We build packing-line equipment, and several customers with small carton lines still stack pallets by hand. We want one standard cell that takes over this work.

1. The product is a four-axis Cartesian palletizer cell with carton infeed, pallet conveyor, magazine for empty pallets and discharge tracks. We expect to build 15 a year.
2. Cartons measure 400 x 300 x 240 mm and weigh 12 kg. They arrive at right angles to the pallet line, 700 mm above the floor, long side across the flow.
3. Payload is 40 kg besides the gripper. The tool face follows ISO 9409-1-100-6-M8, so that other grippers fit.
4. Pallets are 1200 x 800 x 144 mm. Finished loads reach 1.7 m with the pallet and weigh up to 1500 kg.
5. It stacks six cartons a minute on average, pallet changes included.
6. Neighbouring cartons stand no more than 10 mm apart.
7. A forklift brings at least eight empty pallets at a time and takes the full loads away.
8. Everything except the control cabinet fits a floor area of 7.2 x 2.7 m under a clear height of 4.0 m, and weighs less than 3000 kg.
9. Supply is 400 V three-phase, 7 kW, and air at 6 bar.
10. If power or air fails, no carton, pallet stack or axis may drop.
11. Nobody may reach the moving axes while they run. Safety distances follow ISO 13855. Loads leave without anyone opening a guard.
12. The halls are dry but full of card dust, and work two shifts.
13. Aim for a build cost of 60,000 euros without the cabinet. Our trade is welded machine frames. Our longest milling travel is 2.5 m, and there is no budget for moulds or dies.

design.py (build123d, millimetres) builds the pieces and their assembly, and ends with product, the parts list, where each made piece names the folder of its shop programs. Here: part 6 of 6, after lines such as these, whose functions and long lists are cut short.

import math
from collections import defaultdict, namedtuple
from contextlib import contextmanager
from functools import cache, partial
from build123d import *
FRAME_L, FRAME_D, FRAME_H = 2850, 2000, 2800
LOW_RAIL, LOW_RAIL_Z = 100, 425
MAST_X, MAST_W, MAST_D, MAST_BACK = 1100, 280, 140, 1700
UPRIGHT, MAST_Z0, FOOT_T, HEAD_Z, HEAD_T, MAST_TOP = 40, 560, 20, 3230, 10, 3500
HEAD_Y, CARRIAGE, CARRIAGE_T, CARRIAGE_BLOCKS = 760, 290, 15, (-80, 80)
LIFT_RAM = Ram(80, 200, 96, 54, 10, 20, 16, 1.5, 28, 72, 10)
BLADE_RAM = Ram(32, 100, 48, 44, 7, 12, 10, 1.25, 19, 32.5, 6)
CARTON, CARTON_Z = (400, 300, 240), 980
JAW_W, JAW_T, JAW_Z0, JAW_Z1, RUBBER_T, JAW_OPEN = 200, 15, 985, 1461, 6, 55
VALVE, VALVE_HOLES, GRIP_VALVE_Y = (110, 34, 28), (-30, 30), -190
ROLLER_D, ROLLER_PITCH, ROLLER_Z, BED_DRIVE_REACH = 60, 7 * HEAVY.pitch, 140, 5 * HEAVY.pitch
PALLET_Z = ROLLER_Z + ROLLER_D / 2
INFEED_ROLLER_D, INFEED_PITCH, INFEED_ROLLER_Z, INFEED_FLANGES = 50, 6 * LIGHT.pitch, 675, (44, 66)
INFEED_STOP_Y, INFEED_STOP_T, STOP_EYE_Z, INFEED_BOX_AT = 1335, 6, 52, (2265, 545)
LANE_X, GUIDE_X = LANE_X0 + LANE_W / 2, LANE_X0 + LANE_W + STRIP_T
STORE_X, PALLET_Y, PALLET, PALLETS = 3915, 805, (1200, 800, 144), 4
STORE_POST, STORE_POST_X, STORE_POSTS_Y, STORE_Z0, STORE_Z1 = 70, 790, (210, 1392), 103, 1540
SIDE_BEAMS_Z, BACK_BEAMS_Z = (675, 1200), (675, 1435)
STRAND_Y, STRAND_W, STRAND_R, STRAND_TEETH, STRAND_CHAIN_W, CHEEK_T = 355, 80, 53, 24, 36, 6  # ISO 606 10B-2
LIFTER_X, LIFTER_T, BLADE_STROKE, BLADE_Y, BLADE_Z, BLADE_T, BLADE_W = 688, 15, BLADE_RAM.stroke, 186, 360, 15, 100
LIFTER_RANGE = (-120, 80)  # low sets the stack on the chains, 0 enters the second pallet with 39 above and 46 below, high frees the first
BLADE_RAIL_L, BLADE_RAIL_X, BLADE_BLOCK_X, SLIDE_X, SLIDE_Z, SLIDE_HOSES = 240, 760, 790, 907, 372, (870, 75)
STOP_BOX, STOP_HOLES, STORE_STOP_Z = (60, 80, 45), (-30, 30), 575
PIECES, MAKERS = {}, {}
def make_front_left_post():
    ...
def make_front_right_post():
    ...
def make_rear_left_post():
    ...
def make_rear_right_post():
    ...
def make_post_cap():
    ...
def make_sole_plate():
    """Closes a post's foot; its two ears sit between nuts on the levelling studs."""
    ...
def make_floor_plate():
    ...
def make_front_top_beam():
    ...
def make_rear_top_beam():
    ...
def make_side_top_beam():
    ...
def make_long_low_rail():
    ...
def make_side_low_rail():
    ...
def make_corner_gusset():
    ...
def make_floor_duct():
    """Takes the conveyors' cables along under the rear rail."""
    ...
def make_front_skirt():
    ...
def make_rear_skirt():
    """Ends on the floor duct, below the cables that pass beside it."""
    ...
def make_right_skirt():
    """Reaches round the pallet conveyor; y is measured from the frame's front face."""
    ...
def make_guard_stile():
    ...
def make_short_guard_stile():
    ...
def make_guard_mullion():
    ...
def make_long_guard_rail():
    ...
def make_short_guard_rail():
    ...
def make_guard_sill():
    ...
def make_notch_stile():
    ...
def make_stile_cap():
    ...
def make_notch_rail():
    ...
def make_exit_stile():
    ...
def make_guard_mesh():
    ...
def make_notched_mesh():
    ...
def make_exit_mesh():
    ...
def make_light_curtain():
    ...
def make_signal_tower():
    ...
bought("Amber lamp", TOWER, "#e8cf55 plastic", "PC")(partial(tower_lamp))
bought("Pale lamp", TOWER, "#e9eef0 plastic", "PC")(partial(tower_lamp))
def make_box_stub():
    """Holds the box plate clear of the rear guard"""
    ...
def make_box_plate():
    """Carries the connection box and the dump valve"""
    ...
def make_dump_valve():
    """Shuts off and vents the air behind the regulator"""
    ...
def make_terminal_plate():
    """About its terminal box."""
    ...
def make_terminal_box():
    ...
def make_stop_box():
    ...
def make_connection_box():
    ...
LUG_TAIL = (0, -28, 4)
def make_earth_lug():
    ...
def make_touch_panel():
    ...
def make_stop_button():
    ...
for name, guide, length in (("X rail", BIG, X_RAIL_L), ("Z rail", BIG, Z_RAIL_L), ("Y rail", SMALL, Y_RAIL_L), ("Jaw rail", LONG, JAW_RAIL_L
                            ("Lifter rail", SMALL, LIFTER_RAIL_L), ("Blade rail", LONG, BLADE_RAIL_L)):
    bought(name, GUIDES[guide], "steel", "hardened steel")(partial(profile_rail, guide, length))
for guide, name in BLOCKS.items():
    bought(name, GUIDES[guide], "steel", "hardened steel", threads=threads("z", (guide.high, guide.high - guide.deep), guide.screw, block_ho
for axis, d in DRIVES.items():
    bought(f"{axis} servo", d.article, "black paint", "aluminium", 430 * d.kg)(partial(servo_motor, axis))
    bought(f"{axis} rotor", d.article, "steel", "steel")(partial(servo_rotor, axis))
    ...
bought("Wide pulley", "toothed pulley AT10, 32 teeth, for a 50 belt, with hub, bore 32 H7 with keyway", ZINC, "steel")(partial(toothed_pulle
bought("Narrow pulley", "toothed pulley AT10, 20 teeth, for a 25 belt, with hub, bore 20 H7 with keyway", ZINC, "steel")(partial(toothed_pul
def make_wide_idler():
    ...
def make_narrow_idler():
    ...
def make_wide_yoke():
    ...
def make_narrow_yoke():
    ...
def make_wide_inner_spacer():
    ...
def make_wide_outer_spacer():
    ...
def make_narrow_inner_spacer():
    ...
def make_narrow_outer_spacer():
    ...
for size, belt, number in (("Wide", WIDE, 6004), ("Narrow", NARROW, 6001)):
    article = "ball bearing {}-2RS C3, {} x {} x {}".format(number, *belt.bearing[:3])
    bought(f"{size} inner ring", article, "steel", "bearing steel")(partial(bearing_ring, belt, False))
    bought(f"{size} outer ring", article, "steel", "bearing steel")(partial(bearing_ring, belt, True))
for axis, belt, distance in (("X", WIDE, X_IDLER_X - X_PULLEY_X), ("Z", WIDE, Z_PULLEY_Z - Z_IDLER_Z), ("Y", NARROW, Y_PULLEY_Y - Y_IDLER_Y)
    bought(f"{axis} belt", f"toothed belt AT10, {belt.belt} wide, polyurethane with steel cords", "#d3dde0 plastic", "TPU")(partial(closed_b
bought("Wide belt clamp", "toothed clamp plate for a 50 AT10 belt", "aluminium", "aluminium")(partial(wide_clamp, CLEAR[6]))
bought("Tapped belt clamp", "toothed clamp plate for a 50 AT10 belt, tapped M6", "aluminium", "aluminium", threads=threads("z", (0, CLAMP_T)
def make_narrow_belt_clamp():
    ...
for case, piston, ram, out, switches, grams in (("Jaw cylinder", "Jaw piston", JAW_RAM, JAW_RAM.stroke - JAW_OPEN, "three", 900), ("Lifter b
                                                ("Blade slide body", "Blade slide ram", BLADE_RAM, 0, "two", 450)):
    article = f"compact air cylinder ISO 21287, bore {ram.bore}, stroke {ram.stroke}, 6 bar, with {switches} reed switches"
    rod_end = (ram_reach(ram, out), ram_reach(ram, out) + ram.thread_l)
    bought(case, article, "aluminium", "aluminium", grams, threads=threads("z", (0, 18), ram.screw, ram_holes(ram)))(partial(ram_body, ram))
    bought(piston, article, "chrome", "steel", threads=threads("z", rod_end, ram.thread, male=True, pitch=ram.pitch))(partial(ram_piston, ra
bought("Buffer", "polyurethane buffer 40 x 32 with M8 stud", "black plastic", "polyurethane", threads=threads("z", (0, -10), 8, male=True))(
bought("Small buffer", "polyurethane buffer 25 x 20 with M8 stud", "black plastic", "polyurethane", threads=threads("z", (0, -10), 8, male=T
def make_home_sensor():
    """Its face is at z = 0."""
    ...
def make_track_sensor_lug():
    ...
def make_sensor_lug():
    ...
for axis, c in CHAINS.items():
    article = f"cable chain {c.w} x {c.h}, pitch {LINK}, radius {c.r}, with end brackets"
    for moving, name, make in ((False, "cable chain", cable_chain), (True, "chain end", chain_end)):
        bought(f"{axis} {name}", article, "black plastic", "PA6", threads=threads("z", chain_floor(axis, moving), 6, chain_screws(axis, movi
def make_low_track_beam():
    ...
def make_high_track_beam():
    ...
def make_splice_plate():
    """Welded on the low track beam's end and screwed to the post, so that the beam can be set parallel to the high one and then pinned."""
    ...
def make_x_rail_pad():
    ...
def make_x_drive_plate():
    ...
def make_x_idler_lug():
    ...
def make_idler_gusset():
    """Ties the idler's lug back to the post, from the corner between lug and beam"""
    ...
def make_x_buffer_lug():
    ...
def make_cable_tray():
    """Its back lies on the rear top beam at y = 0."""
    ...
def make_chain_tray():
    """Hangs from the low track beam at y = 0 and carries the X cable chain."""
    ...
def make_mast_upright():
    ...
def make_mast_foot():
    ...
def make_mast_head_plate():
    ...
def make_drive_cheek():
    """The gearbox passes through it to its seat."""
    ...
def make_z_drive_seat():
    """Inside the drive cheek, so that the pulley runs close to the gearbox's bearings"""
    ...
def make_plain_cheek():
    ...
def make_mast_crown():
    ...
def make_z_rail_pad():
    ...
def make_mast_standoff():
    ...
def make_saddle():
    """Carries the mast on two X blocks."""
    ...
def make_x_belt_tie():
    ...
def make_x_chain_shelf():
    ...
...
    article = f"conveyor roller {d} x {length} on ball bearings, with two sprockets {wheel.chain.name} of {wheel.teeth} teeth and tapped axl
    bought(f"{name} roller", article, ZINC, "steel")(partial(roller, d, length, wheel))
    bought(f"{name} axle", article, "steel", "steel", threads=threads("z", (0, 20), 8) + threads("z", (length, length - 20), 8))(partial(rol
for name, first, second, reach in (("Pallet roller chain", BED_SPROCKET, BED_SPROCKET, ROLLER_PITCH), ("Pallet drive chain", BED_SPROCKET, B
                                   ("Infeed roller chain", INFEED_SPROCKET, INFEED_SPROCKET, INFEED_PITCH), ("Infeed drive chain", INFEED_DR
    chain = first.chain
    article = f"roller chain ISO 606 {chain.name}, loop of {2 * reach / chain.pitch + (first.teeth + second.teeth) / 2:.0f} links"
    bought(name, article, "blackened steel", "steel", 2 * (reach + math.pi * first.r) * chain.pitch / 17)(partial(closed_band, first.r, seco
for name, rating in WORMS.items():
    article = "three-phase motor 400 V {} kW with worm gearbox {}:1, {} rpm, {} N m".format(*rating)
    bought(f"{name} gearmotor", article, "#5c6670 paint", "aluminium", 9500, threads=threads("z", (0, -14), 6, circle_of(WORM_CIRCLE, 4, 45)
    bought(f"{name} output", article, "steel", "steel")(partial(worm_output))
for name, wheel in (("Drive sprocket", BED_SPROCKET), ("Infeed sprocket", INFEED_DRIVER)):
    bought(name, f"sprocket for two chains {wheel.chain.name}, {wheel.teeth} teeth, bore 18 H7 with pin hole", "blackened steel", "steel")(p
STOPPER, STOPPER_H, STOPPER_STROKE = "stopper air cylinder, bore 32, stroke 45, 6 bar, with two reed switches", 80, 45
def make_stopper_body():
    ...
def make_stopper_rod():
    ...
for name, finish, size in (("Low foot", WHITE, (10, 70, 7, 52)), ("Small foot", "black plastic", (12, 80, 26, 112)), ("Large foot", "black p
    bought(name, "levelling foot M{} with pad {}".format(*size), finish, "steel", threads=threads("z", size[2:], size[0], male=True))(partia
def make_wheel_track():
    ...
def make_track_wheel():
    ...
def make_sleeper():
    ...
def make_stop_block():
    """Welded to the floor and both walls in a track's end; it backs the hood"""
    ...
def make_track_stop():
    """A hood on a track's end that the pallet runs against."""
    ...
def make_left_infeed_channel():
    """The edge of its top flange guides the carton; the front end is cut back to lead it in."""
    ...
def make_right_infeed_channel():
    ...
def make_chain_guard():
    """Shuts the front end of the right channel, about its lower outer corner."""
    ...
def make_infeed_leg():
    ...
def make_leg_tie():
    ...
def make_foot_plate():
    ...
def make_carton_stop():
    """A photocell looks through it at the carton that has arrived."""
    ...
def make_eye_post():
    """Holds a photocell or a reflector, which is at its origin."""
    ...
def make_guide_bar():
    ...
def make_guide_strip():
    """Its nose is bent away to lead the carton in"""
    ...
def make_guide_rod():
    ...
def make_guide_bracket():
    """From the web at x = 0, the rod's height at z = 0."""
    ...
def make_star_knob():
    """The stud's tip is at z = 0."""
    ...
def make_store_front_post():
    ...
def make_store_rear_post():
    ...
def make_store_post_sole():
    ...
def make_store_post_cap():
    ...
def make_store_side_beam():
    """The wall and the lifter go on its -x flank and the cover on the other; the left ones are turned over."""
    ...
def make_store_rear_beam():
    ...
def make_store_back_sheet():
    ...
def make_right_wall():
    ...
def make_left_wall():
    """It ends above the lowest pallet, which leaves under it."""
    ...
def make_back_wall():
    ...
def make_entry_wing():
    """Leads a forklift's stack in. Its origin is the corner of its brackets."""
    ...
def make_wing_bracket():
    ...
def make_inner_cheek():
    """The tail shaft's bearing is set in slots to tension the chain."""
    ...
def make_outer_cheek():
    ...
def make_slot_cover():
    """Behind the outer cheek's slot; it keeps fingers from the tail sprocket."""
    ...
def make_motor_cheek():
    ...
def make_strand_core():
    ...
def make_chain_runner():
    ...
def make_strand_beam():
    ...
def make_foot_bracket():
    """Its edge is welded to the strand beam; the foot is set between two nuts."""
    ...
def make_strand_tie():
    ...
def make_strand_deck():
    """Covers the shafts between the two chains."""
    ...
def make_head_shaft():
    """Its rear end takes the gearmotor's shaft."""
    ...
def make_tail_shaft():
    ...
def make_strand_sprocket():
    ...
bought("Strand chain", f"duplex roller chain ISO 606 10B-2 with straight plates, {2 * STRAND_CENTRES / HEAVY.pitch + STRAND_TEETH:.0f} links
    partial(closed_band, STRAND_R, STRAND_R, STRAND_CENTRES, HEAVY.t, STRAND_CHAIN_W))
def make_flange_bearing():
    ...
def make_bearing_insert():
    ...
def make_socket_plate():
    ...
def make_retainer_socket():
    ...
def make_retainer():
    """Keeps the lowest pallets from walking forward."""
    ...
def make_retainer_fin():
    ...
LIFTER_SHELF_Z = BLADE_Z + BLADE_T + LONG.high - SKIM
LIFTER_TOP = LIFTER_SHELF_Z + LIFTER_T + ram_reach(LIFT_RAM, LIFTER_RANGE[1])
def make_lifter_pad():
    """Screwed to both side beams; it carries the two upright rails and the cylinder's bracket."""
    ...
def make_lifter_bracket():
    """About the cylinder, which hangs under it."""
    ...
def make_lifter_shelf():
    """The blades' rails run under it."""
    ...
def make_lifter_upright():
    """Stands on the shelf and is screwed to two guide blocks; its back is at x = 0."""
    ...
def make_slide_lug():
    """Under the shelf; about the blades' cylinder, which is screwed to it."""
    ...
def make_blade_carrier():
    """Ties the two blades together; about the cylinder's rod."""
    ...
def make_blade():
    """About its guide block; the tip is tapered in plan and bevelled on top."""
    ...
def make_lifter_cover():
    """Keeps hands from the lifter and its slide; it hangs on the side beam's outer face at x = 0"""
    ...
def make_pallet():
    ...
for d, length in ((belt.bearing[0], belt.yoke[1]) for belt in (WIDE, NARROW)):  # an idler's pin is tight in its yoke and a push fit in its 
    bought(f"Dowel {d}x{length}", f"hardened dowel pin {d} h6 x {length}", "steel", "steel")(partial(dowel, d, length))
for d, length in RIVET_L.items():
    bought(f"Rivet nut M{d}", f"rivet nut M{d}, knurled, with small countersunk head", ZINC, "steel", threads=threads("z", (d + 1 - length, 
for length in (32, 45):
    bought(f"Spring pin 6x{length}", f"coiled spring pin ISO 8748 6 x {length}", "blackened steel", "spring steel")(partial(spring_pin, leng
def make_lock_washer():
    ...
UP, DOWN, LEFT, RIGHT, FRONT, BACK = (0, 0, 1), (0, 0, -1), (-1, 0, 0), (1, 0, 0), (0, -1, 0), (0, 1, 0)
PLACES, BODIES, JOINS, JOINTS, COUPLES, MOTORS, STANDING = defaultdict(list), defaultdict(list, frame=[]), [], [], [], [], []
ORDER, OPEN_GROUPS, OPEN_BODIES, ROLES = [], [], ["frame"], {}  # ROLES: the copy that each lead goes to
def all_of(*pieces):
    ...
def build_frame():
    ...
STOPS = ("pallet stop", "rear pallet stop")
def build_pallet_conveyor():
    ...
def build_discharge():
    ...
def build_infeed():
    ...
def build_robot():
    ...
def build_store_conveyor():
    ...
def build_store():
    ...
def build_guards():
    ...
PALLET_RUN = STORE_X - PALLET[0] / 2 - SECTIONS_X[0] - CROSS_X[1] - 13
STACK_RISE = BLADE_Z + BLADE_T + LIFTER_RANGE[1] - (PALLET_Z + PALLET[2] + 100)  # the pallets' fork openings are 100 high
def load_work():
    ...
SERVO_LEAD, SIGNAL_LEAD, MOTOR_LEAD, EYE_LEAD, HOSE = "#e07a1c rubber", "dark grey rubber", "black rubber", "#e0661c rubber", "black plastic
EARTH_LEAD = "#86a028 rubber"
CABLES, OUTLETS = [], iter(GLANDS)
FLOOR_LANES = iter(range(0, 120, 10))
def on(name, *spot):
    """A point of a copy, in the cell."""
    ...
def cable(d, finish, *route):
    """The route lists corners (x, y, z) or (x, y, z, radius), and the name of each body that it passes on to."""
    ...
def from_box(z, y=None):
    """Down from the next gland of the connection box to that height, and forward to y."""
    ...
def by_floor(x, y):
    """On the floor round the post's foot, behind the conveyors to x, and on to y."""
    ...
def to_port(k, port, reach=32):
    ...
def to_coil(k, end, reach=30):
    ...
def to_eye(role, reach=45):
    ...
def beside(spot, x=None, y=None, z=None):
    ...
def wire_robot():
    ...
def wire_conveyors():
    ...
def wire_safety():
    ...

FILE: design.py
def wire_magazine():
    x, y, behind = STORE_X + STORE_POST_X + 42, STORE_POSTS_Y[0] + 55, STORE_POSTS_Y[1] + 70
    for k, loop in enumerate((80, -80)):
        eye, run = to_eye(f"mouth {k}", 20), SIDE_BEAMS_Z[k] + 55
        route, z = by_floor(x, behind), eye[0][2] + loop
        cable(5, EYE_LEAD, *route, beside(route[-1], z=run), (x, y + 45, run), *[(x, y, z)] * k, (*beside(eye[0], z=z), 50), *eye)
    flank, run = on(ROLES["magazine stop"], STOP_BOX[0] / 2, 0, 19), SIDE_BEAMS_Z[0] + 45
    cable(6, SIGNAL_LEAD, *by_floor(flank[0], behind), (flank[0], behind, run), (flank[0], y + 50, run), beside(flank, y=y + 50), flank)
    eye = to_eye("magazine", 60)
    cable(5, EYE_LEAD, *by_floor(*eye[0][:2]), *eye)
    for side, name, k, n in ((-1, "left", 3, 1), (1, "right", 5, 2)):
        x = STORE_X + side * (STORE_POST_X + 65)
        for finish, ends, y in ((HOSE, lambda k: to_port(k, 0, 70), 0), (SIGNAL_LEAD, lambda k: to_coil(k, 1), 12)):
            last = ends(k + 1)
            cable(8, finish, *by_floor(x + side * y, behind), (x + side * y, behind, last[0][2]), beside(last[0], x=x + side * y), *last)
        cable(6, HOSE, *to_port(k + 1, 0, 55)[::-1], *to_port(k, 0, 55))
        cable(5, SIGNAL_LEAD, to_coil(k + 1, -1)[1], to_coil(k, 1)[1])
        for port, z in ((-1, 25), (1, LIFT_RAM.base + LIFT_RAM.stroke - 25)):
            start, inlet = to_port(k, port), (STORE_X + side * (LIFTER_X - 23), PALLET_Y + LIFT_RAM.size / 2, LIFTER_TOP - z)
            cable(6, HOSE, *start[::-1], beside(start[0], x=inlet[0]), beside(inlet, y=start[0][1]), inlet)
        coil, reeds = to_coil(k, -1, 20), (STORE_X + side * (LIFTER_X - 36), PALLET_Y + LIFT_RAM.size / 2, LIFTER_TOP - 60)
        cable(4, SIGNAL_LEAD, *coil[::-1], beside(coil[0], x=reeds[0]), beside(reeds, y=coil[0][1] - 50), reeds)
        # The slide's hoses and the lead of its reed switches arch over into the cover, with slack for the lifter's stroke.
        for d, finish, start, lane, depth in ((6, HOSE, to_port(k + 1, -1, 260), -7, 125), (6, HOSE, to_port(k + 1, 1, 260), 7, 15), (4, SIGNAL_LEAD, None, 0, 60)):
            start = start or [on(f"Air valve-{k + 1}", -46, 0, z) for z in (VALVE[2] + 270, VALVE[2] - 3)]
            hole, inlet = on(f"Lifter shelf-{n}", SLIDE_HOSES[0] + lane, SLIDE_HOSES[1], SLIDE_Z - LIFTER_SHELF_Z), on(f"Blade slide body-{n}", BLADE_RAM.size / 2, 0, depth)
            cable(d, finish, start[1], (*start[0], 140), (*beside(hole, z=start[0][2]), 140), f"{name} lifter", hole, beside(inlet, y=(inlet[1] + hole[1]) / 2), inlet)


def wire_earth():
    """One green and yellow conductor from the earth bar to the frame, and on from screw to screw."""
    frame, bed, infeed, strand, store = [[on(name, 0, LUG_TAIL[1] - 40, LUG_TAIL[2]), on(name, *LUG_TAIL)] for name in all_of("Earth lug")]
    lane, aisle = FRAME_L + 100 + next(FLOOR_LANES), STORE_POSTS_Y[1] + 80
    cable(6, EARTH_LEAD, *from_box(frame[0][2]), *frame)
    out = beside(frame[0], y=FRAME_D + 70, z=6)
    cable(6, EARTH_LEAD, frame[1], beside(frame[0], z=200), out, beside(out, x=lane), (lane, store[0][1], 6), beside(store[0], z=100), store[1])
    cable(6, EARTH_LEAD, *store[::-1], (lane, aisle, 6), (strand[0][0], aisle, 6), beside(strand[0], z=6), strand[1])
    cable(6, EARTH_LEAD, *store[::-1], (lane, store[0][1], bed[0][2]), beside(bed[0], y=store[0][1]), *bed)
    leg = (infeed[0][0] + 35, store[0][1] + 30)
    cable(6, EARTH_LEAD, *bed[::-1], beside(bed[0], y=leg[1]), (*leg, bed[0][2]), (*leg, LOW_RAIL_Z + 55), beside(infeed[0], z=LOW_RAIL_Z + 55), infeed[1])


PICK = {"X": LANE_X - MAST_X, "Y": INFEED_STOP_Y - CARTON[1] / 2 - 1 - HEAD_Y}
# The first carton goes to the pallet's front left corner; each next one is set with the thin blade against its neighbour.
SET_DOWN = {"X": STORE_X - PALLET_RUN - (PALLET[0] - CARTON[1]) / 2 - MAST_X, "Y": PALLET_Y - (PALLET[1] - CARTON[0]) / 2 - HEAD_Y, "C": 90}
ROLLED = math.degrees(2 * PALLET_RUN / ROLLER_D)
SHOW = [
    {"move": {"Z": 250, "left blades": BLADE_STROKE, "right blades": BLADE_STROKE, **dict.fromkeys(STOPS, STOPPER_STROKE)}, "seconds": 0.5},
    {"move": {"Y": 100, "left lifter": LIFTER_RANGE[1], "right lifter": LIFTER_RANGE[1], "stack": STACK_RISE}, "seconds": 0.5},
    {"move": {**PICK, "pallet": PALLET_RUN / 2, "magazine conveyor": math.degrees(PALLET_RUN / 2 / STRAND_R), "pallet conveyor": ROLLED / 2, "infeed": 1500}, "seconds": 1.3},
    {"move": {"Z": INFEED_ROLLER_Z + INFEED_ROLLER_D / 2 + 1 - CARTON_Z, "jaw": 30}, "seconds": 0.7},
    {"move": {"jaw": 0}, "seconds": 0.3},
    {"move": {"Z": 0}, "seconds": 0.5},
    {"move": {"X": 700, "Y": 100}, "seconds": 0.6},
    {"move": {**SET_DOWN, "pallet": PALLET_RUN, "pallet conveyor": ROLLED}, "seconds": 1},
    {"move": {"Z": PALLET_Z + PALLET[2] + 1 - CARTON_Z}, "seconds": 0.9},
    {"move": {"jaw": JAW_OPEN}, "seconds": 0.3},
]

if __name__ == "__main__":
    build_frame()
    build_pallet_conveyor()
    build_discharge()
    build_infeed()
    build_robot()
    build_guards()
    build_store_conveyor()
    build_store()
    load_work()
    wire_robot()
    wire_conveyors()
    wire_safety()
    wire_magazine()
    wire_earth()
    assembly = Compound(children=[
        *[place * make_floor_plate() for place in PLACES["Floor plate"]],  # Floor plate

        *[place * MAKERS["Stud M20x120"]() for place in PLACES["Stud M20x120"]],  # Stud M20x120
        *[place * MAKERS["Nut M20"]() for place in PLACES["Nut M20"]],  # Nut M20
        PLACES["Front left post"][0] * make_front_left_post(),  # Front left post-1
        PLACES["Rear left post"][0] * make_rear_left_post(),  # Rear left post-1
        PLACES["Front right post"][0] * make_front_right_post(),  # Front right post-1
        PLACES["Rear right post"][0] * make_rear_right_post(),  # Rear right post-1
        *[place * make_sole_plate() for place in PLACES["Sole plate"]],  # Sole plate
        *[place * make_post_cap() for place in PLACES["Post cap"]],  # Post cap
        PLACES["Front top beam"][0] * make_front_top_beam(),  # Front top beam-1
        PLACES["Rear top beam"][0] * make_rear_top_beam(),  # Rear top beam-1
        *[place * make_side_top_beam() for place in PLACES["Side top beam"]],  # Side top beam
        *[place * make_long_low_rail() for place in PLACES["Long low rail"]],  # Long low rail
        PLACES["Side low rail"][0] * make_side_low_rail(),  # Side low rail-1
        PLACES["Floor duct"][0] * make_floor_duct(),  # Floor duct-1
        PLACES["Front skirt"][0] * make_front_skirt(),  # Front skirt-1
        PLACES["Rear skirt"][0] * make_rear_skirt(),  # Rear skirt-1
        PLACES["Right skirt"][0] * make_right_skirt(),  # Right skirt-1
        *[place * make_corner_gusset() for place in PLACES["Corner gusset"]],  # Corner gusset
        PLACES["High track beam"][0] * make_high_track_beam(),  # High track beam-1
        *[place * make_x_rail_pad() for place in PLACES["X rail pad"]],  # X rail pad
        PLACES["X drive plate"][0] * make_x_drive_plate(),  # X drive plate-1
        PLACES["X idler lug"][0] * make_x_idler_lug(),  # X idler lug-1
        *[place * make_idler_gusset() for place in PLACES["Idler gusset"]],  # Idler gusset
        *[place * make_eye_post() for place in PLACES["Eye post"]],  # Eye post
        *[place * make_box_stub() for place in PLACES["Box stub"]],  # Box stub
        PLACES["Box plate"][0] * make_box_plate(),  # Box plate-1
        PLACES["Exit stile"][0] * make_exit_stile(),  # Exit stile-1
        PLACES["Exit mesh"][0] * make_exit_mesh(),  # Exit mesh-1
        *[place * MAKERS["Rivet nut M8"]() for place in PLACES["Rivet nut M8"]],  # Rivet nut M8
        *[place * make_earth_lug() for place in PLACES["Earth lug"]],  # Earth lug
        *[place * MAKERS["Bolt M8x20"]() for place in PLACES["Bolt M8x20"]],  # Bolt M8x20
        *[place * MAKERS["Safety beam"]() for place in PLACES["Safety beam"]],  # Safety beam
        *[place * MAKERS["Cap screw M5x16"]() for place in PLACES["Cap screw M5x16"]],  # Cap screw M5x16
        *[place * make_reflector() for place in PLACES["Reflector"]],  # Reflector
        *[place * make_front_channel() for place in PLACES["Front channel"]],  # Front channel
        PLACES["Drive channel"][0] * make_drive_channel(),  # Drive channel-1
        *[place * make_cross_member() for place in PLACES["Cross member"]],  # Cross member
        *[place * make_foot_pad() for place in PLACES["Foot pad"]],  # Foot pad
        *[place * make_channel_end() for place in PLACES["Channel end"]],  # Channel end
        *[place * make_channel_strap() for place in PLACES["Channel strap"]],  # Channel strap
        *[place * make_terminal_plate() for place in PLACES["Terminal plate"]],  # Terminal plate
        *[place * make_back_channel() for place in PLACES["Back channel"]],  # Back channel
        *[place * MAKERS["Bolt M8x25"]() for place in PLACES["Bolt M8x25"]],  # Bolt M8x25
        *[place * MAKERS["Nut M8"]() for place in PLACES["Nut M8"]],  # Nut M8
        *[place * MAKERS["Low foot"]() for place in PLACES["Low foot"]],  # Low foot
        *[place * MAKERS["Nut M10"]() for place in PLACES["Nut M10"]],  # Nut M10
        *[place * make_stopper_body() for place in PLACES["Stopper body"]],  # Stopper body
        *[place * make_stopper_rod() for place in PLACES["Stopper rod"]],  # Stopper rod
        *[place * MAKERS["Cap screw M8x100"]() for place in PLACES["Cap screw M8x100"]],  # Cap screw M8x100
        *[place * MAKERS["Rivet nut M4"]() for place in PLACES["Rivet nut M4"]],  # Rivet nut M4
        *[place * make_air_valve() for place in PLACES["Air valve"]],  # Air valve
        *[place * MAKERS["Cap screw M4x40"]() for place in PLACES["Cap screw M4x40"]],  # Cap screw M4x40
        *[place * MAKERS["Pallet roller"]() for place in PLACES["Pallet roller"]],  # Pallet roller
        *[place * MAKERS["Pallet axle"]() for place in PLACES["Pallet axle"]],  # Pallet axle
        *[place * MAKERS["Bolt M8x16"]() for place in PLACES["Bolt M8x16"]],  # Bolt M8x16
        *[place * MAKERS["Worm gearmotor"]() for place in PLACES["Worm gearmotor"]],  # Worm gearmotor
        *[place * MAKERS["Worm output"]() for place in PLACES["Worm output"]],  # Worm output
        *[place * MAKERS["Cap screw M6x16"]() for place in PLACES["Cap screw M6x16"]],  # Cap screw M6x16
        PLACES["Drive sprocket"][0] * MAKERS["Drive sprocket"](),  # Drive sprocket-1
        *[place * MAKERS["Spring pin 6x32"]() for place in PLACES["Spring pin 6x32"]],  # Spring pin 6x32
        *[place * MAKERS["Pallet drive chain"]() for place in PLACES["Pallet drive chain"]],  # Pallet drive chain
        *[place * MAKERS["Pallet roller chain"]() for place in PLACES["Pallet roller chain"]],  # Pallet roller chain
        *[place * MAKERS["Rivet nut M6"]() for place in PLACES["Rivet nut M6"]],  # Rivet nut M6
        *[place * make_chain_cover() for place in PLACES["Chain cover"]],  # Chain cover
        *[place * MAKERS["Button screw M6x16"]() for place in PLACES["Button screw M6x16"]],  # Button screw M6x16
        *[place * make_terminal_box() for place in PLACES["Terminal box"]],  # Terminal box
        *[place * make_guide_foot() for place in PLACES["Guide foot"]],  # Guide foot
        *[place * make_guide_post() for place in PLACES["Guide post"]],  # Guide post
        *[place * make_pallet_guide() for place in PLACES["Pallet guide"]],  # Pallet guide
        *[place * MAKERS["Cap screw M6x20"]() for place in PLACES["Cap screw M6x20"]],  # Cap screw M6x20
        *[place * make_rear_guide_post() for place in PLACES["Rear guide post"]],  # Rear guide post
        *[place * MAKERS["Cap screw M6x25"]() for place in PLACES["Cap screw M6x25"]],  # Cap screw M6x25
        *[place * MAKERS["Photocell"]() for place in PLACES["Photocell"]],  # Photocell
        *[place * MAKERS["Cap screw M5x14"]() for place in PLACES["Cap screw M5x14"]],  # Cap screw M5x14
        PLACES["Exit guard"][0] * make_exit_guard(),  # Exit guard-1
        *[place * make_wheel_track() for place in PLACES["Wheel track"]],  # Wheel track
        *[place * make_sleeper() for place in PLACES["Sleeper"]],  # Sleeper
        *[place * make_stop_block() for place in PLACES["Stop block"]],  # Stop block
        *[place * make_track_stop() for place in PLACES["Track stop"]],  # Track stop
        *[place * make_track_wheel() for place in PLACES["Track wheel"]],  # Track wheel
        *[place * MAKERS["Bolt M8x80"]() for place in PLACES["Bolt M8x80"]],  # Bolt M8x80
        *[place * MAKERS["Small foot"]() for place in PLACES["Small foot"]],  # Small foot
        *[place * MAKERS["Nut M12"]() for place in PLACES["Nut M12"]],  # Nut M12
        PLACES["Left infeed channel"][0] * make_left_infeed_channel(),  # Left infeed channel-1
        PLACES["Right infeed channel"][0] * make_right_infeed_channel(),  # Right infeed channel-1
        *[place * make_infeed_leg() for place in PLACES["Infeed leg"]],  # Infeed leg
        *[place * make_leg_tie() for place in PLACES["Leg tie"]],  # Leg tie
        *[place * make_foot_plate() for place in PLACES["Foot plate"]],  # Foot plate
        PLACES["Carton stop"][0] * make_carton_stop(),  # Carton stop-1
        PLACES["Infeed sprocket"][0] * MAKERS["Infeed sprocket"](),  # Infeed sprocket-1
        *[place * MAKERS["Infeed roller"]() for place in PLACES["Infeed roller"]],  # Infeed roller
        *[place * MAKERS["Infeed axle"]() for place in PLACES["Infeed axle"]],  # Infeed axle
        PLACES["Infeed drive chain"][0] * MAKERS["Infeed drive chain"](),  # Infeed drive chain-1
        *[place * MAKERS["Infeed roller chain"]() for place in PLACES["Infeed roller chain"]],  # Infeed roller chain
        *[place * make_guide_bracket() for place in PLACES["Guide bracket"]],  # Guide bracket
        *[place * MAKERS["Cap screw M8x25"]() for place in PLACES["Cap screw M8x25"]],  # Cap screw M8x25
        *[place * MAKERS["Rivet nut M5"]() for place in PLACES["Rivet nut M5"]],  # Rivet nut M5
        PLACES["Chain guard"][0] * make_chain_guard(),  # Chain guard-1
        *[place * MAKERS["Button screw M5x16"]() for place in PLACES["Button screw M5x16"]],  # Button screw M5x16
        PLACES["Guide bar"][0] * make_guide_bar(),  # Guide bar-1
        *[place * make_guide_rod() for place in PLACES["Guide rod"]],  # Guide rod
        PLACES["Guide strip"][0] * make_guide_strip(),  # Guide strip-1
        *[place * MAKERS["Cap screw M5x20"]() for place in PLACES["Cap screw M5x20"]],  # Cap screw M5x20
        *[place * make_star_knob() for place in PLACES["Star knob"]],  # Star knob
        *[place * MAKERS["Rivet nut M10"]() for place in PLACES["Rivet nut M10"]],  # Rivet nut M10
        PLACES["Low track beam"][0] * make_low_track_beam(),  # Low track beam-1
        *[place * make_splice_plate() for place in PLACES["Splice plate"]],  # Splice plate
        *[place * make_x_buffer_lug() for place in PLACES["X buffer lug"]],  # X buffer lug
        PLACES["Track sensor lug"][0] * make_track_sensor_lug(),  # Track sensor lug-1
        *[place * MAKERS["Bolt M10x30"]() for place in PLACES["Bolt M10x30"]],  # Bolt M10x30
        *[place * MAKERS["Dowel 8x20"]() for place in PLACES["Dowel 8x20"]],  # Dowel 8x20
        *[place * MAKERS["X rail"]() for place in PLACES["X rail"]],  # X rail
        *[place * MAKERS["Big guide block"]() for place in PLACES["Big guide block"]],  # Big guide block
        *[place * MAKERS["Buffer"]() for place in PLACES["Buffer"]],  # Buffer
        *[place * make_home_sensor() for place in PLACES["Home sensor"]],  # Home sensor
        *[place * MAKERS["Thin nut M12x1"]() for place in PLACES["Thin nut M12x1"]],  # Thin nut M12x1
        PLACES["Chain tray"][0] * make_chain_tray(),  # Chain tray-1
        *[place * MAKERS["Button screw M8x20"]() for place in PLACES["Button screw M8x20"]],  # Button screw M8x20
        PLACES["Cable tray"][0] * make_cable_tray(),  # Cable tray-1
        *[place * MAKERS["Button screw M5x10"]() for place in PLACES["Button screw M5x10"]],  # Button screw M5x10
        PLACES["X servo"][0] * MAKERS["X servo"](),  # X servo-1
        PLACES["X adapter"][0] * MAKERS["X adapter"](),  # X adapter-1
        PLACES["X gearbox"][0] * MAKERS["X gearbox"](),  # X gearbox-1
        PLACES["X rotor"][0] * MAKERS["X rotor"](),  # X rotor-1
        PLACES["X gearbox shaft"][0] * MAKERS["X gearbox shaft"](),  # X gearbox shaft-1
        *[place * MAKERS["Bolt M8x35"]() for place in PLACES["Bolt M8x35"]],  # Bolt M8x35
        PLACES["X key"][0] * MAKERS["X key"](),  # X key-1
        *[place * MAKERS["Wide pulley"]() for place in PLACES["Wide pulley"]],  # Wide pulley
        *[place * MAKERS["End washer M12"]() for place in PLACES["End washer M12"]],  # End washer M12
        *[place * MAKERS["Cap screw M12x40"]() for place in PLACES["Cap screw M12x40"]],  # Cap screw M12x40
        *[place * make_wide_yoke() for place in PLACES["Wide yoke"]],  # Wide yoke
        *[place * make_wide_idler() for place in PLACES["Wide idler"]],  # Wide idler
        *[place * make_wide_inner_spacer() for place in PLACES["Wide inner spacer"]],  # Wide inner spacer
        *[place * MAKERS["Wide inner ring"]() for place in PLACES["Wide inner ring"]],  # Wide inner ring
        *[place * MAKERS["Wide outer ring"]() for place in PLACES["Wide outer ring"]],  # Wide outer ring
        *[place * make_wide_outer_spacer() for place in PLACES["Wide outer spacer"]],  # Wide outer spacer
        *[place * MAKERS["Dowel 20x80"]() for place in PLACES["Dowel 20x80"]],  # Dowel 20x80
        *[place * MAKERS["Bolt M8x45"]() for place in PLACES["Bolt M8x45"]],  # Bolt M8x45
        PLACES["Mast foot"][0] * make_mast_foot(),  # Mast foot-1
        *[place * make_mast_upright() for place in PLACES["Mast upright"]],  # Mast upright
        PLACES["Mast head plate"][0] * make_mast_head_plate(),  # Mast head plate-1
        PLACES["Drive cheek"][0] * make_drive_cheek(),  # Drive cheek-1
        PLACES["Plain cheek"][0] * make_plain_cheek(),  # Plain cheek-1
        PLACES["Z drive seat"][0] * make_z_drive_seat(),  # Z drive seat-1
        PLACES["Mast crown"][0] * make_mast_crown(),  # Mast crown-1
        *[place * make_z_rail_pad() for place in PLACES["Z rail pad"]],  # Z rail pad
        *[place * make_mast_standoff() for place in PLACES["Mast standoff"]],  # Mast standoff
        *[place * make_saddle() for place in PLACES["Saddle"]],  # Saddle
        PLACES["X belt tie"][0] * make_x_belt_tie(),  # X belt tie-1
        PLACES["X chain shelf"][0] * make_x_chain_shelf(),  # X chain shelf-1
        PLACES["Z chain anchor"][0] * make_z_chain_anchor(),  # Z chain anchor-1
        *[place * make_buffer_shelf() for place in PLACES["Buffer shelf"]],  # Buffer shelf
        *[place * make_sensor_lug() for place in PLACES["Sensor lug"]],  # Sensor lug
        *[place * MAKERS["Z rail"]() for place in PLACES["Z rail"]],  # Z rail
        *[place * MAKERS["Grommet 32"]() for place in PLACES["Grommet 32"]],  # Grommet 32
        PLACES["Z servo"][0] * MAKERS["Z servo"](),  # Z servo-1
        PLACES["Z adapter"][0] * MAKERS["Z adapter"](),  # Z adapter-1
        PLACES["Z gearbox"][0] * MAKERS["Z gearbox"](),  # Z gearbox-1
        PLACES["Z rotor"][0] * MAKERS["Z rotor"](),  # Z rotor-1
        PLACES["Z gearbox shaft"][0] * MAKERS["Z gearbox shaft"](),  # Z gearbox shaft-1
        PLACES["Z key"][0] * MAKERS["Z key"](),  # Z key-1
        *[place * MAKERS["Bolt M8x50"]() for place in PLACES["Bolt M8x50"]],  # Bolt M8x50
        *[place * make_lock_washer() for place in PLACES["Lock washer M6"]],  # Lock washer M6
        *[place * MAKERS["Cap screw M6x30"]() for place in PLACES["Cap screw M6x30"]],  # Cap screw M6x30
        PLACES["X belt"][0] * MAKERS["X belt"](),  # X belt-1
        PLACES["Tapped belt clamp"][0] * MAKERS["Tapped belt clamp"](),  # Tapped belt clamp-1
        PLACES["Lift plate"][0] * make_lift_plate(),  # Lift plate-1
        PLACES["Arm"][0] * make_arm(),  # Arm-1
        *[place * make_y_buffer_lug() for place in PLACES["Y buffer lug"]],  # Y buffer lug
        *[place * make_y_rail_pad() for place in PLACES["Y rail pad"]],  # Y rail pad
        PLACES["Arm nose"][0] * make_arm_nose(),  # Arm nose-1
        *[place * make_arm_brace() for place in PLACES["Arm brace"]],  # Arm brace
        PLACES["Lift striker"][0] * make_lift_striker(),  # Lift striker-1
        PLACES["Y drive plate"][0] * make_y_drive_plate(),  # Y drive plate-1
        PLACES["Y servo"][0] * MAKERS["Y servo"](),  # Y servo-1
        PLACES["Y adapter"][0] * MAKERS["Y adapter"](),  # Y adapter-1
        PLACES["Y gearbox"][0] * MAKERS["Y gearbox"](),  # Y gearbox-1
        PLACES["Y rotor"][0] * MAKERS["Y rotor"](),  # Y rotor-1
        PLACES["Y gearbox shaft"][0] * MAKERS["Y gearbox shaft"](),  # Y gearbox shaft-1
        *[place * MAKERS["Bolt M6x20"]() for place in PLACES["Bolt M6x20"]],  # Bolt M6x20
        PLACES["Y key"][0] * MAKERS["Y key"](),  # Y key-1
        PLACES["Narrow pulley"][0] * MAKERS["Narrow pulley"](),  # Narrow pulley-1
        PLACES["End washer M8"][0] * MAKERS["End washer M8"](),  # End washer M8-1
        PLACES["Narrow yoke"][0] * make_narrow_yoke(),  # Narrow yoke-1
        PLACES["Narrow idler"][0] * make_narrow_idler(),  # Narrow idler-1
        PLACES["Narrow inner spacer"][0] * make_narrow_inner_spacer(),  # Narrow inner spacer-1
        *[place * MAKERS["Narrow inner ring"]() for place in PLACES["Narrow inner ring"]],  # Narrow inner ring
        *[place * MAKERS["Narrow outer ring"]() for place in PLACES["Narrow outer ring"]],  # Narrow outer ring
        *[place * make_narrow_outer_spacer() for place in PLACES["Narrow outer spacer"]],  # Narrow outer spacer
        PLACES["Dowel 12x50"][0] * MAKERS["Dowel 12x50"](),  # Dowel 12x50-1
        PLACES["Bolt M8x40"][0] * MAKERS["Bolt M8x40"](),  # Bolt M8x40-1
        *[place * MAKERS["Small buffer"]() for place in PLACES["Small buffer"]],  # Small buffer
        *[place * MAKERS["Y rail"]() for place in PLACES["Y rail"]],  # Y rail
        *[place * MAKERS["Small guide block"]() for place in PLACES["Small guide block"]],  # Small guide block
        PLACES["Y chain shelf"][0] * make_y_chain_shelf(),  # Y chain shelf-1
        PLACES["Z chain plate"][0] * make_z_chain_plate(),  # Z chain plate-1
        PLACES["Z belt block"][0] * make_z_belt_block(),  # Z belt block-1
        PLACES["Z belt"][0] * MAKERS["Z belt"](),  # Z belt-1
        *[place * MAKERS["Wide belt clamp"]() for place in PLACES["Wide belt clamp"]],  # Wide belt clamp
        *[place * MAKERS["Cap screw M6x90"]() for place in PLACES["Cap screw M6x90"]],  # Cap screw M6x90
        PLACES["Junction box"][0] * make_junction_box(),  # Junction box-1
        PLACES["Head carriage"][0] * make_head_carriage(),  # Head carriage-1
        PLACES["Grommet 40"][0] * MAKERS["Grommet 40"](),  # Grommet 40-1
        PLACES["Slewing outer ring"][0] * make_slewing_outer_ring(),  # Slewing outer ring-1
        PLACES["Slewing inner ring"][0] * make_slewing_inner_ring(),  # Slewing inner ring-1
        PLACES["Y belt post"][0] * make_y_belt_post(),  # Y belt post-1
        PLACES["C servo"][0] * MAKERS["C servo"](),  # C servo-1
        PLACES["C adapter"][0] * MAKERS["C adapter"](),  # C adapter-1
        PLACES["C gearbox"][0] * MAKERS["C gearbox"](),  # C gearbox-1
        PLACES["C rotor"][0] * MAKERS["C rotor"](),  # C rotor-1
        PLACES["C gearbox shaft"][0] * MAKERS["C gearbox shaft"](),  # C gearbox shaft-1
        PLACES["C key"][0] * MAKERS["C key"](),  # C key-1
        PLACES["Turning pinion"][0] * make_turning_pinion(),  # Turning pinion-1
        PLACES["End washer M6"][0] * MAKERS["End washer M6"](),  # End washer M6-1
        PLACES["Turning wheel"][0] * make_turning_wheel(),  # Turning wheel-1
        *[place * MAKERS["Cap screw M5x25"]() for place in PLACES["Cap screw M5x25"]],  # Cap screw M5x25
        PLACES["Spindle"][0] * make_spindle(),  # Spindle-1
        PLACES["Dowel 6x20"][0] * MAKERS["Dowel 6x20"](),  # Dowel 6x20-1
        PLACES["Grommet 20"][0] * MAKERS["Grommet 20"](),  # Grommet 20-1
        *[place * MAKERS["Cap screw M8x70"]() for place in PLACES["Cap screw M8x70"]],  # Cap screw M8x70
        PLACES["Feed-through rotor"][0] * make_feed_through_rotor(),  # Feed-through rotor-1
        PLACES["Feed-through stator"][0] * make_feed_through_stator(),  # Feed-through stator-1
        *[place * MAKERS["Cap screw M4x12"]() for place in PLACES["Cap screw M4x12"]],  # Cap screw M4x12
        *[place * MAKERS["Cap screw M5x12"]() for place in PLACES["Cap screw M5x12"]],  # Cap screw M5x12
        PLACES["Y chain tray"][0] * make_y_chain_tray(),  # Y chain tray-1
        PLACES["Y belt"][0] * MAKERS["Y belt"](),  # Y belt-1
        PLACES["Narrow belt clamp"][0] * make_narrow_belt_clamp(),  # Narrow belt clamp-1
        PLACES["Hatch cover"][0] * make_hatch_cover(),  # Hatch cover-1
        PLACES["Gripper plate"][0] * make_gripper_plate(),  # Gripper plate-1
        PLACES["Centring ring"][0] * make_centring_ring(),  # Centring ring-1
        PLACES["Dowel 8x24"][0] * MAKERS["Dowel 8x24"](),  # Dowel 8x24-1
        *[place * MAKERS["Grommet 25"]() for place in PLACES["Grommet 25"]],  # Grommet 25
        *[place * MAKERS["Cap screw M4x35"]() for place in PLACES["Cap screw M4x35"]],  # Cap screw M4x35
        PLACES["Grip regulator"][0] * make_grip_regulator(),  # Grip regulator-1
        *[place * MAKERS["Jaw rail"]() for place in PLACES["Jaw rail"]],  # Jaw rail
        *[place * MAKERS["Long guide block"]() for place in PLACES["Long guide block"]],  # Long guide block
        PLACES["Gripper bulkhead"][0] * make_gripper_bulkhead(),  # Gripper bulkhead-1
        PLACES["Gripper end"][0] * make_gripper_end(),  # Gripper end-1
        *[place * MAKERS["Cap screw M8x30"]() for place in PLACES["Cap screw M8x30"]],  # Cap screw M8x30
        *[place * make_gripper_side() for place in PLACES["Gripper side"]],  # Gripper side
        PLACES["Jaw bar"][0] * make_jaw_bar(),  # Jaw bar-1
        PLACES["Moving jaw"][0] * make_moving_jaw(),  # Moving jaw-1
        *[place * MAKERS["Bolt M8x30"]() for place in PLACES["Bolt M8x30"]],  # Bolt M8x30
        PLACES["Jaw pad"][0] * make_jaw_pad(),  # Jaw pad-1
        PLACES["Sensor hood"][0] * make_sensor_hood(),  # Sensor hood-1
        *[place * MAKERS["Button screw M5x12"]() for place in PLACES["Button screw M5x12"]],  # Button screw M5x12
        PLACES["Jaw cylinder"][0] * MAKERS["Jaw cylinder"](),  # Jaw cylinder-1
        PLACES["Jaw piston"][0] * MAKERS["Jaw piston"](),  # Jaw piston-1
        *[place * MAKERS["Cap screw M5x55"]() for place in PLACES["Cap screw M5x55"]],  # Cap screw M5x55
        PLACES["Fixed jaw"][0] * make_fixed_jaw(),  # Fixed jaw-1
        PLACES["Jaw blade"][0] * make_jaw_blade(),  # Jaw blade-1
        *[place * MAKERS["Button screw M8x16"]() for place in PLACES["Button screw M8x16"]],  # Button screw M8x16
        PLACES["Blade facing"][0] * make_blade_facing(),  # Blade facing-1
        *[place * MAKERS["Cap screw M8x55"]() for place in PLACES["Cap screw M8x55"]],  # Cap screw M8x55
        PLACES["X cable chain"][0] * MAKERS["X cable chain"](),  # X cable chain-1
        PLACES["X chain end"][0] * MAKERS["X chain end"](),  # X chain end-1
        *[place * MAKERS["Cap screw M6x10"]() for place in PLACES["Cap screw M6x10"]],  # Cap screw M6x10
        *[place * MAKERS["Cap screw M6x12"]() for place in PLACES["Cap screw M6x12"]],  # Cap screw M6x12
        PLACES["Z cable chain"][0] * MAKERS["Z cable chain"](),  # Z cable chain-1
        PLACES["Z chain end"][0] * MAKERS["Z chain end"](),  # Z chain end-1
        PLACES["Y cable chain"][0] * MAKERS["Y cable chain"](),  # Y cable chain-1
        PLACES["Y chain end"][0] * MAKERS["Y chain end"](),  # Y chain end-1
        *[place * make_guard_stile() for place in PLACES["Guard stile"]],  # Guard stile
        PLACES["Short guard stile"][0] * make_short_guard_stile(),  # Short guard stile-1
        *[place * make_long_guard_rail() for place in PLACES["Long guard rail"]],  # Long guard rail
        PLACES["Guard sill"][0] * make_guard_sill(),  # Guard sill-1
        PLACES["Notch stile"][0] * make_notch_stile(),  # Notch stile-1
        PLACES["Stile cap"][0] * make_stile_cap(),  # Stile cap-1
        PLACES["Notch rail"][0] * make_notch_rail(),  # Notch rail-1
        *[place * make_guard_mullion() for place in PLACES["Guard mullion"]],  # Guard mullion
        *[place * make_guard_mesh() for place in PLACES["Guard mesh"]],  # Guard mesh
        PLACES["Notched mesh"][0] * make_notched_mesh(),  # Notched mesh-1
        *[place * MAKERS["Tube plug 40x30"]() for place in PLACES["Tube plug 40x30"]],  # Tube plug 40x30
        *[place * MAKERS["Cap screw M8x20"]() for place in PLACES["Cap screw M8x20"]],  # Cap screw M8x20
        *[place * make_short_guard_rail() for place in PLACES["Short guard rail"]],  # Short guard rail
        *[place * make_light_curtain() for place in PLACES["Light curtain"]],  # Light curtain
        *[place * MAKERS["Cap screw M5x45"]() for place in PLACES["Cap screw M5x45"]],  # Cap screw M5x45
        PLACES["Signal tower"][0] * make_signal_tower(),  # Signal tower-1
        *[place * MAKERS["Pale lamp"]() for place in PLACES["Pale lamp"]],  # Pale lamp
        PLACES["Amber lamp"][0] * MAKERS["Amber lamp"](),  # Amber lamp-1
        PLACES["Connection box"][0] * make_connection_box(),  # Connection box-1
        PLACES["Touch panel"][0] * make_touch_panel(),  # Touch panel-1
        *[place * MAKERS["Cap screw M4x16"]() for place in PLACES["Cap screw M4x16"]],  # Cap screw M4x16
        *[place * make_stop_button() for place in PLACES["Stop button"]],  # Stop button
        PLACES["Dump valve"][0] * make_dump_valve(),  # Dump valve-1
        *[place * make_stop_box() for place in PLACES["Stop box"]],  # Stop box
        *[place * make_strand_core() for place in PLACES["Strand core"]],  # Strand core
        *[place * make_inner_cheek() for place in PLACES["Inner cheek"]],  # Inner cheek
        PLACES["Outer cheek"][0] * make_outer_cheek(),  # Outer cheek-1
        PLACES["Motor cheek"][0] * make_motor_cheek(),  # Motor cheek-1
        *[place * make_strand_tie() for place in PLACES["Strand tie"]],  # Strand tie
        *[place * make_strand_beam() for place in PLACES["Strand beam"]],  # Strand beam
        *[place * make_foot_bracket() for place in PLACES["Foot bracket"]],  # Foot bracket
        *[place * MAKERS["Tube plug 50x100"]() for place in PLACES["Tube plug 50x100"]],  # Tube plug 50x100
        *[place * make_chain_runner() for place in PLACES["Chain runner"]],  # Chain runner
        *[place * MAKERS["Button screw M4x30"]() for place in PLACES["Button screw M4x30"]],  # Button screw M4x30
        *[place * make_strand_sprocket() for place in PLACES["Strand sprocket"]],  # Strand sprocket
        PLACES["Strand gearmotor"][0] * MAKERS["Strand gearmotor"](),  # Strand gearmotor-1
        PLACES["Strand output"][0] * MAKERS["Strand output"](),  # Strand output-1
        *[place * make_flange_bearing() for place in PLACES["Flange bearing"]],  # Flange bearing
        *[place * make_bearing_insert() for place in PLACES["Bearing insert"]],  # Bearing insert
        *[place * MAKERS["Nut M14"]() for place in PLACES["Nut M14"]],  # Nut M14
        *[place * MAKERS["Bolt M14x35"]() for place in PLACES["Bolt M14x35"]],  # Bolt M14x35
        PLACES["Head shaft"][0] * make_head_shaft(),  # Head shaft-1
        *[place * MAKERS["Set screw M6x8"]() for place in PLACES["Set screw M6x8"]],  # Set screw M6x8
        *[place * MAKERS["Spring pin 6x45"]() for place in PLACES["Spring pin 6x45"]],  # Spring pin 6x45
        PLACES["Tail shaft"][0] * make_tail_shaft(),  # Tail shaft-1
        PLACES["Slot cover"][0] * make_slot_cover(),  # Slot cover-1
        *[place * MAKERS["Strand chain"]() for place in PLACES["Strand chain"]],  # Strand chain
        PLACES["Strand deck"][0] * make_strand_deck(),  # Strand deck-1
        *[place * make_socket_plate() for place in PLACES["Socket plate"]],  # Socket plate
        *[place * make_retainer_socket() for place in PLACES["Retainer socket"]],  # Retainer socket
        *[place * make_retainer() for place in PLACES["Retainer"]],  # Retainer
        *[place * make_retainer_fin() for place in PLACES["Retainer fin"]],  # Retainer fin
        *[place * MAKERS["Tube plug 45x45"]() for place in PLACES["Tube plug 45x45"]],  # Tube plug 45x45
        *[place * MAKERS["Bolt M8x60"]() for place in PLACES["Bolt M8x60"]],  # Bolt M8x60
        *[place * MAKERS["Lock nut M8"]() for place in PLACES["Lock nut M8"]],  # Lock nut M8
        *[place * make_store_front_post() for place in PLACES["Store front post"]],  # Store front post
        *[place * make_store_rear_post() for place in PLACES["Store rear post"]],  # Store rear post
        *[place * make_store_post_sole() for place in PLACES["Store post sole"]],  # Store post sole
        *[place * make_store_post_cap() for place in PLACES["Store post cap"]],  # Store post cap
        *[place * make_store_side_beam() for place in PLACES["Store side beam"]],  # Store side beam
        *[place * make_wing_bracket() for place in PLACES["Wing bracket"]],  # Wing bracket
        *[place * make_store_rear_beam() for place in PLACES["Store rear beam"]],  # Store rear beam
        *[place * MAKERS["Large foot"]() for place in PLACES["Large foot"]],  # Large foot
        *[place * MAKERS["Nut M16"]() for place in PLACES["Nut M16"]],  # Nut M16
        PLACES["Store back sheet"][0] * make_store_back_sheet(),  # Store back sheet-1
        *[place * make_lifter_pad() for place in PLACES["Lifter pad"]],  # Lifter pad
        *[place * make_lifter_bracket() for place in PLACES["Lifter bracket"]],  # Lifter bracket
        *[place * MAKERS["Lifter rail"]() for place in PLACES["Lifter rail"]],  # Lifter rail
        *[place * MAKERS["Lifter body"]() for place in PLACES["Lifter body"]],  # Lifter body
        *[place * MAKERS["Lifter ram"]() for place in PLACES["Lifter ram"]],  # Lifter ram
        *[place * MAKERS["Cap screw M10x30"]() for place in PLACES["Cap screw M10x30"]],  # Cap screw M10x30
        *[place * make_lifter_shelf() for place in PLACES["Lifter shelf"]],  # Lifter shelf
        *[place * make_lifter_upright() for place in PLACES["Lifter upright"]],  # Lifter upright
        *[place * make_slide_lug() for place in PLACES["Slide lug"]],  # Slide lug

        *[place * MAKERS["Blade rail"]() for place in PLACES["Blade rail"]],  # Blade rail
        *[place * MAKERS["Blade slide body"]() for place in PLACES["Blade slide body"]],  # Blade slide body
        *[place * MAKERS["Blade slide ram"]() for place in PLACES["Blade slide ram"]],  # Blade slide ram
        *[place * make_blade_carrier() for place in PLACES["Blade carrier"]],  # Blade carrier
        *[place * make_blade() for place in PLACES["Blade"]],  # Blade
        *[place * MAKERS["Cap screw M10x35"]() for place in PLACES["Cap screw M10x35"]],  # Cap screw M10x35
        *[place * make_lifter_cover() for place in PLACES["Lifter cover"]],  # Lifter cover
        PLACES["Right wall"][0] * make_right_wall(),  # Right wall-1
        PLACES["Left wall"][0] * make_left_wall(),  # Left wall-1
        PLACES["Back wall"][0] * make_back_wall(),  # Back wall-1
        *[place * make_entry_wing() for place in PLACES["Entry wing"]],  # Entry wing
        *[place * make_pallet() for place in PLACES["Pallet"]],  # Pallet
        PLACES["Carton"][0] * make_carton(),  # Carton-1
    ])
    product = {
        "name": "Cartesian palletizer cell",
        "yearly": 15,
        "pieces": {name: PIECES[name] for name in PLACES},
        "bodies": BODIES,
        "joins": JOINS,
        "joints": JOINTS,
        "couples": COUPLES,
        "drives": MOTORS,
        "tools": [{"on": "Spindle-1", "at": [MAST_X, HEAD_Y, CARTON_Z + CARTON[2] / 2], "payload_kg": 40}],
        # The control cabinet stands apart and feeds the connection box, where the cables end.
        # 400 V, behind its isolator and 25 A breaker: servo drivers X 9 A, Z 16 A, Y 5 A and C 3 A at peak, each with one hybrid cable for motor,
        #   earth, absolute encoder and (X, Z) the 24 V 1 A brake; three inverters of 1.2 A, each with a black cable with earth to its gearmotor.
        # 24 V, fused at 10 A: inputs for the X and Z home sensors
        #   The stack is lowered only once the pallet is at the stoppers, and a load leaves only for an empty discharge, its last 300 at 0.05 m/s.
        # Frame, pallet conveyor, infeed, magazine conveyor and magazine each have an earth screw; mast and arm are earthed by their motors' cables.
        # Safety controller, two channels. Inputs: four stop buttons (rear, infeed, exit, magazine), the light curtain, two muting beams and the two
        #   beams across the magazine's mouth. Outputs: stop and safe torque off of all seven drivers, the two brakes, the valves' 24 V and the dump valve.
        #   A button or the curtain: the drivers brake on their ramps (SS1: X 0.22 s and 155, Y 0.18 s and 125, Z 0.2 s), then lose torque, and the X and Z brakes,
        #   which are tested daily, fall in; the valves go dead and the air is dumped. If the mains fail, the brakes and the shorted Y and C windings stop the axes.
        #   The magazine's beams stop its conveyor and cut its valves' 24 V.
        #   Safe limits hold the axes inside their ranges, and to 250 mm/s in the last 125 (X: 155) before a buffer and left of X = -240 (ISO 13855).
        #   Until the belts' stops are tested, they also hold X to 880 mm/s and Y to 1080.
        #   They keep the gripper off the arm's braces: C turns only up to Y = 250, and stands at 0 beyond Y = 350.
        #   Muting: with the robot at a safe standstill and the rollers running out, a load that breaks first the right and then the left beam bridges
        #   the curtain until it has passed, 15 s at most; the tower's middle lamp shows it.
        # Air, 6 bar, from the regulator through the dump valve: one hose each to the stoppers' and the magazine's valves and, through the feed-through,
        #   to the gripper's; two from each valve to its cylinder, the jaw's closing one by the grip regulator. Without power or air the check valves
        #   hold the jaw and the stack until they are bled by hand; they also stop the lifters at the middle reed switch,
        #   and the jaw at its own, 30 open, over the infeed and at the end of a row beside it.
        "cables": CABLES,
        "order": ORDER,
        "show": SHOW,
        "mounted": STANDING,
        "stands": False,
        "spec": {"grams": 2450000, "size": [None, None, MAST_TOP], "volts": 400, "watts": 7000, "mates": [["Spindle-1", "PCD 100"]],
                 # A full pallet of 1500 kg on ten rollers, and a stack of 300 kg on four blades
                 "loads": [{"on": "Pallet roller-14", "newtons": 1470, "way": list(DOWN)}, {"on": "Blade-1", "newtons": 740, "way": list(DOWN)}]},
    }
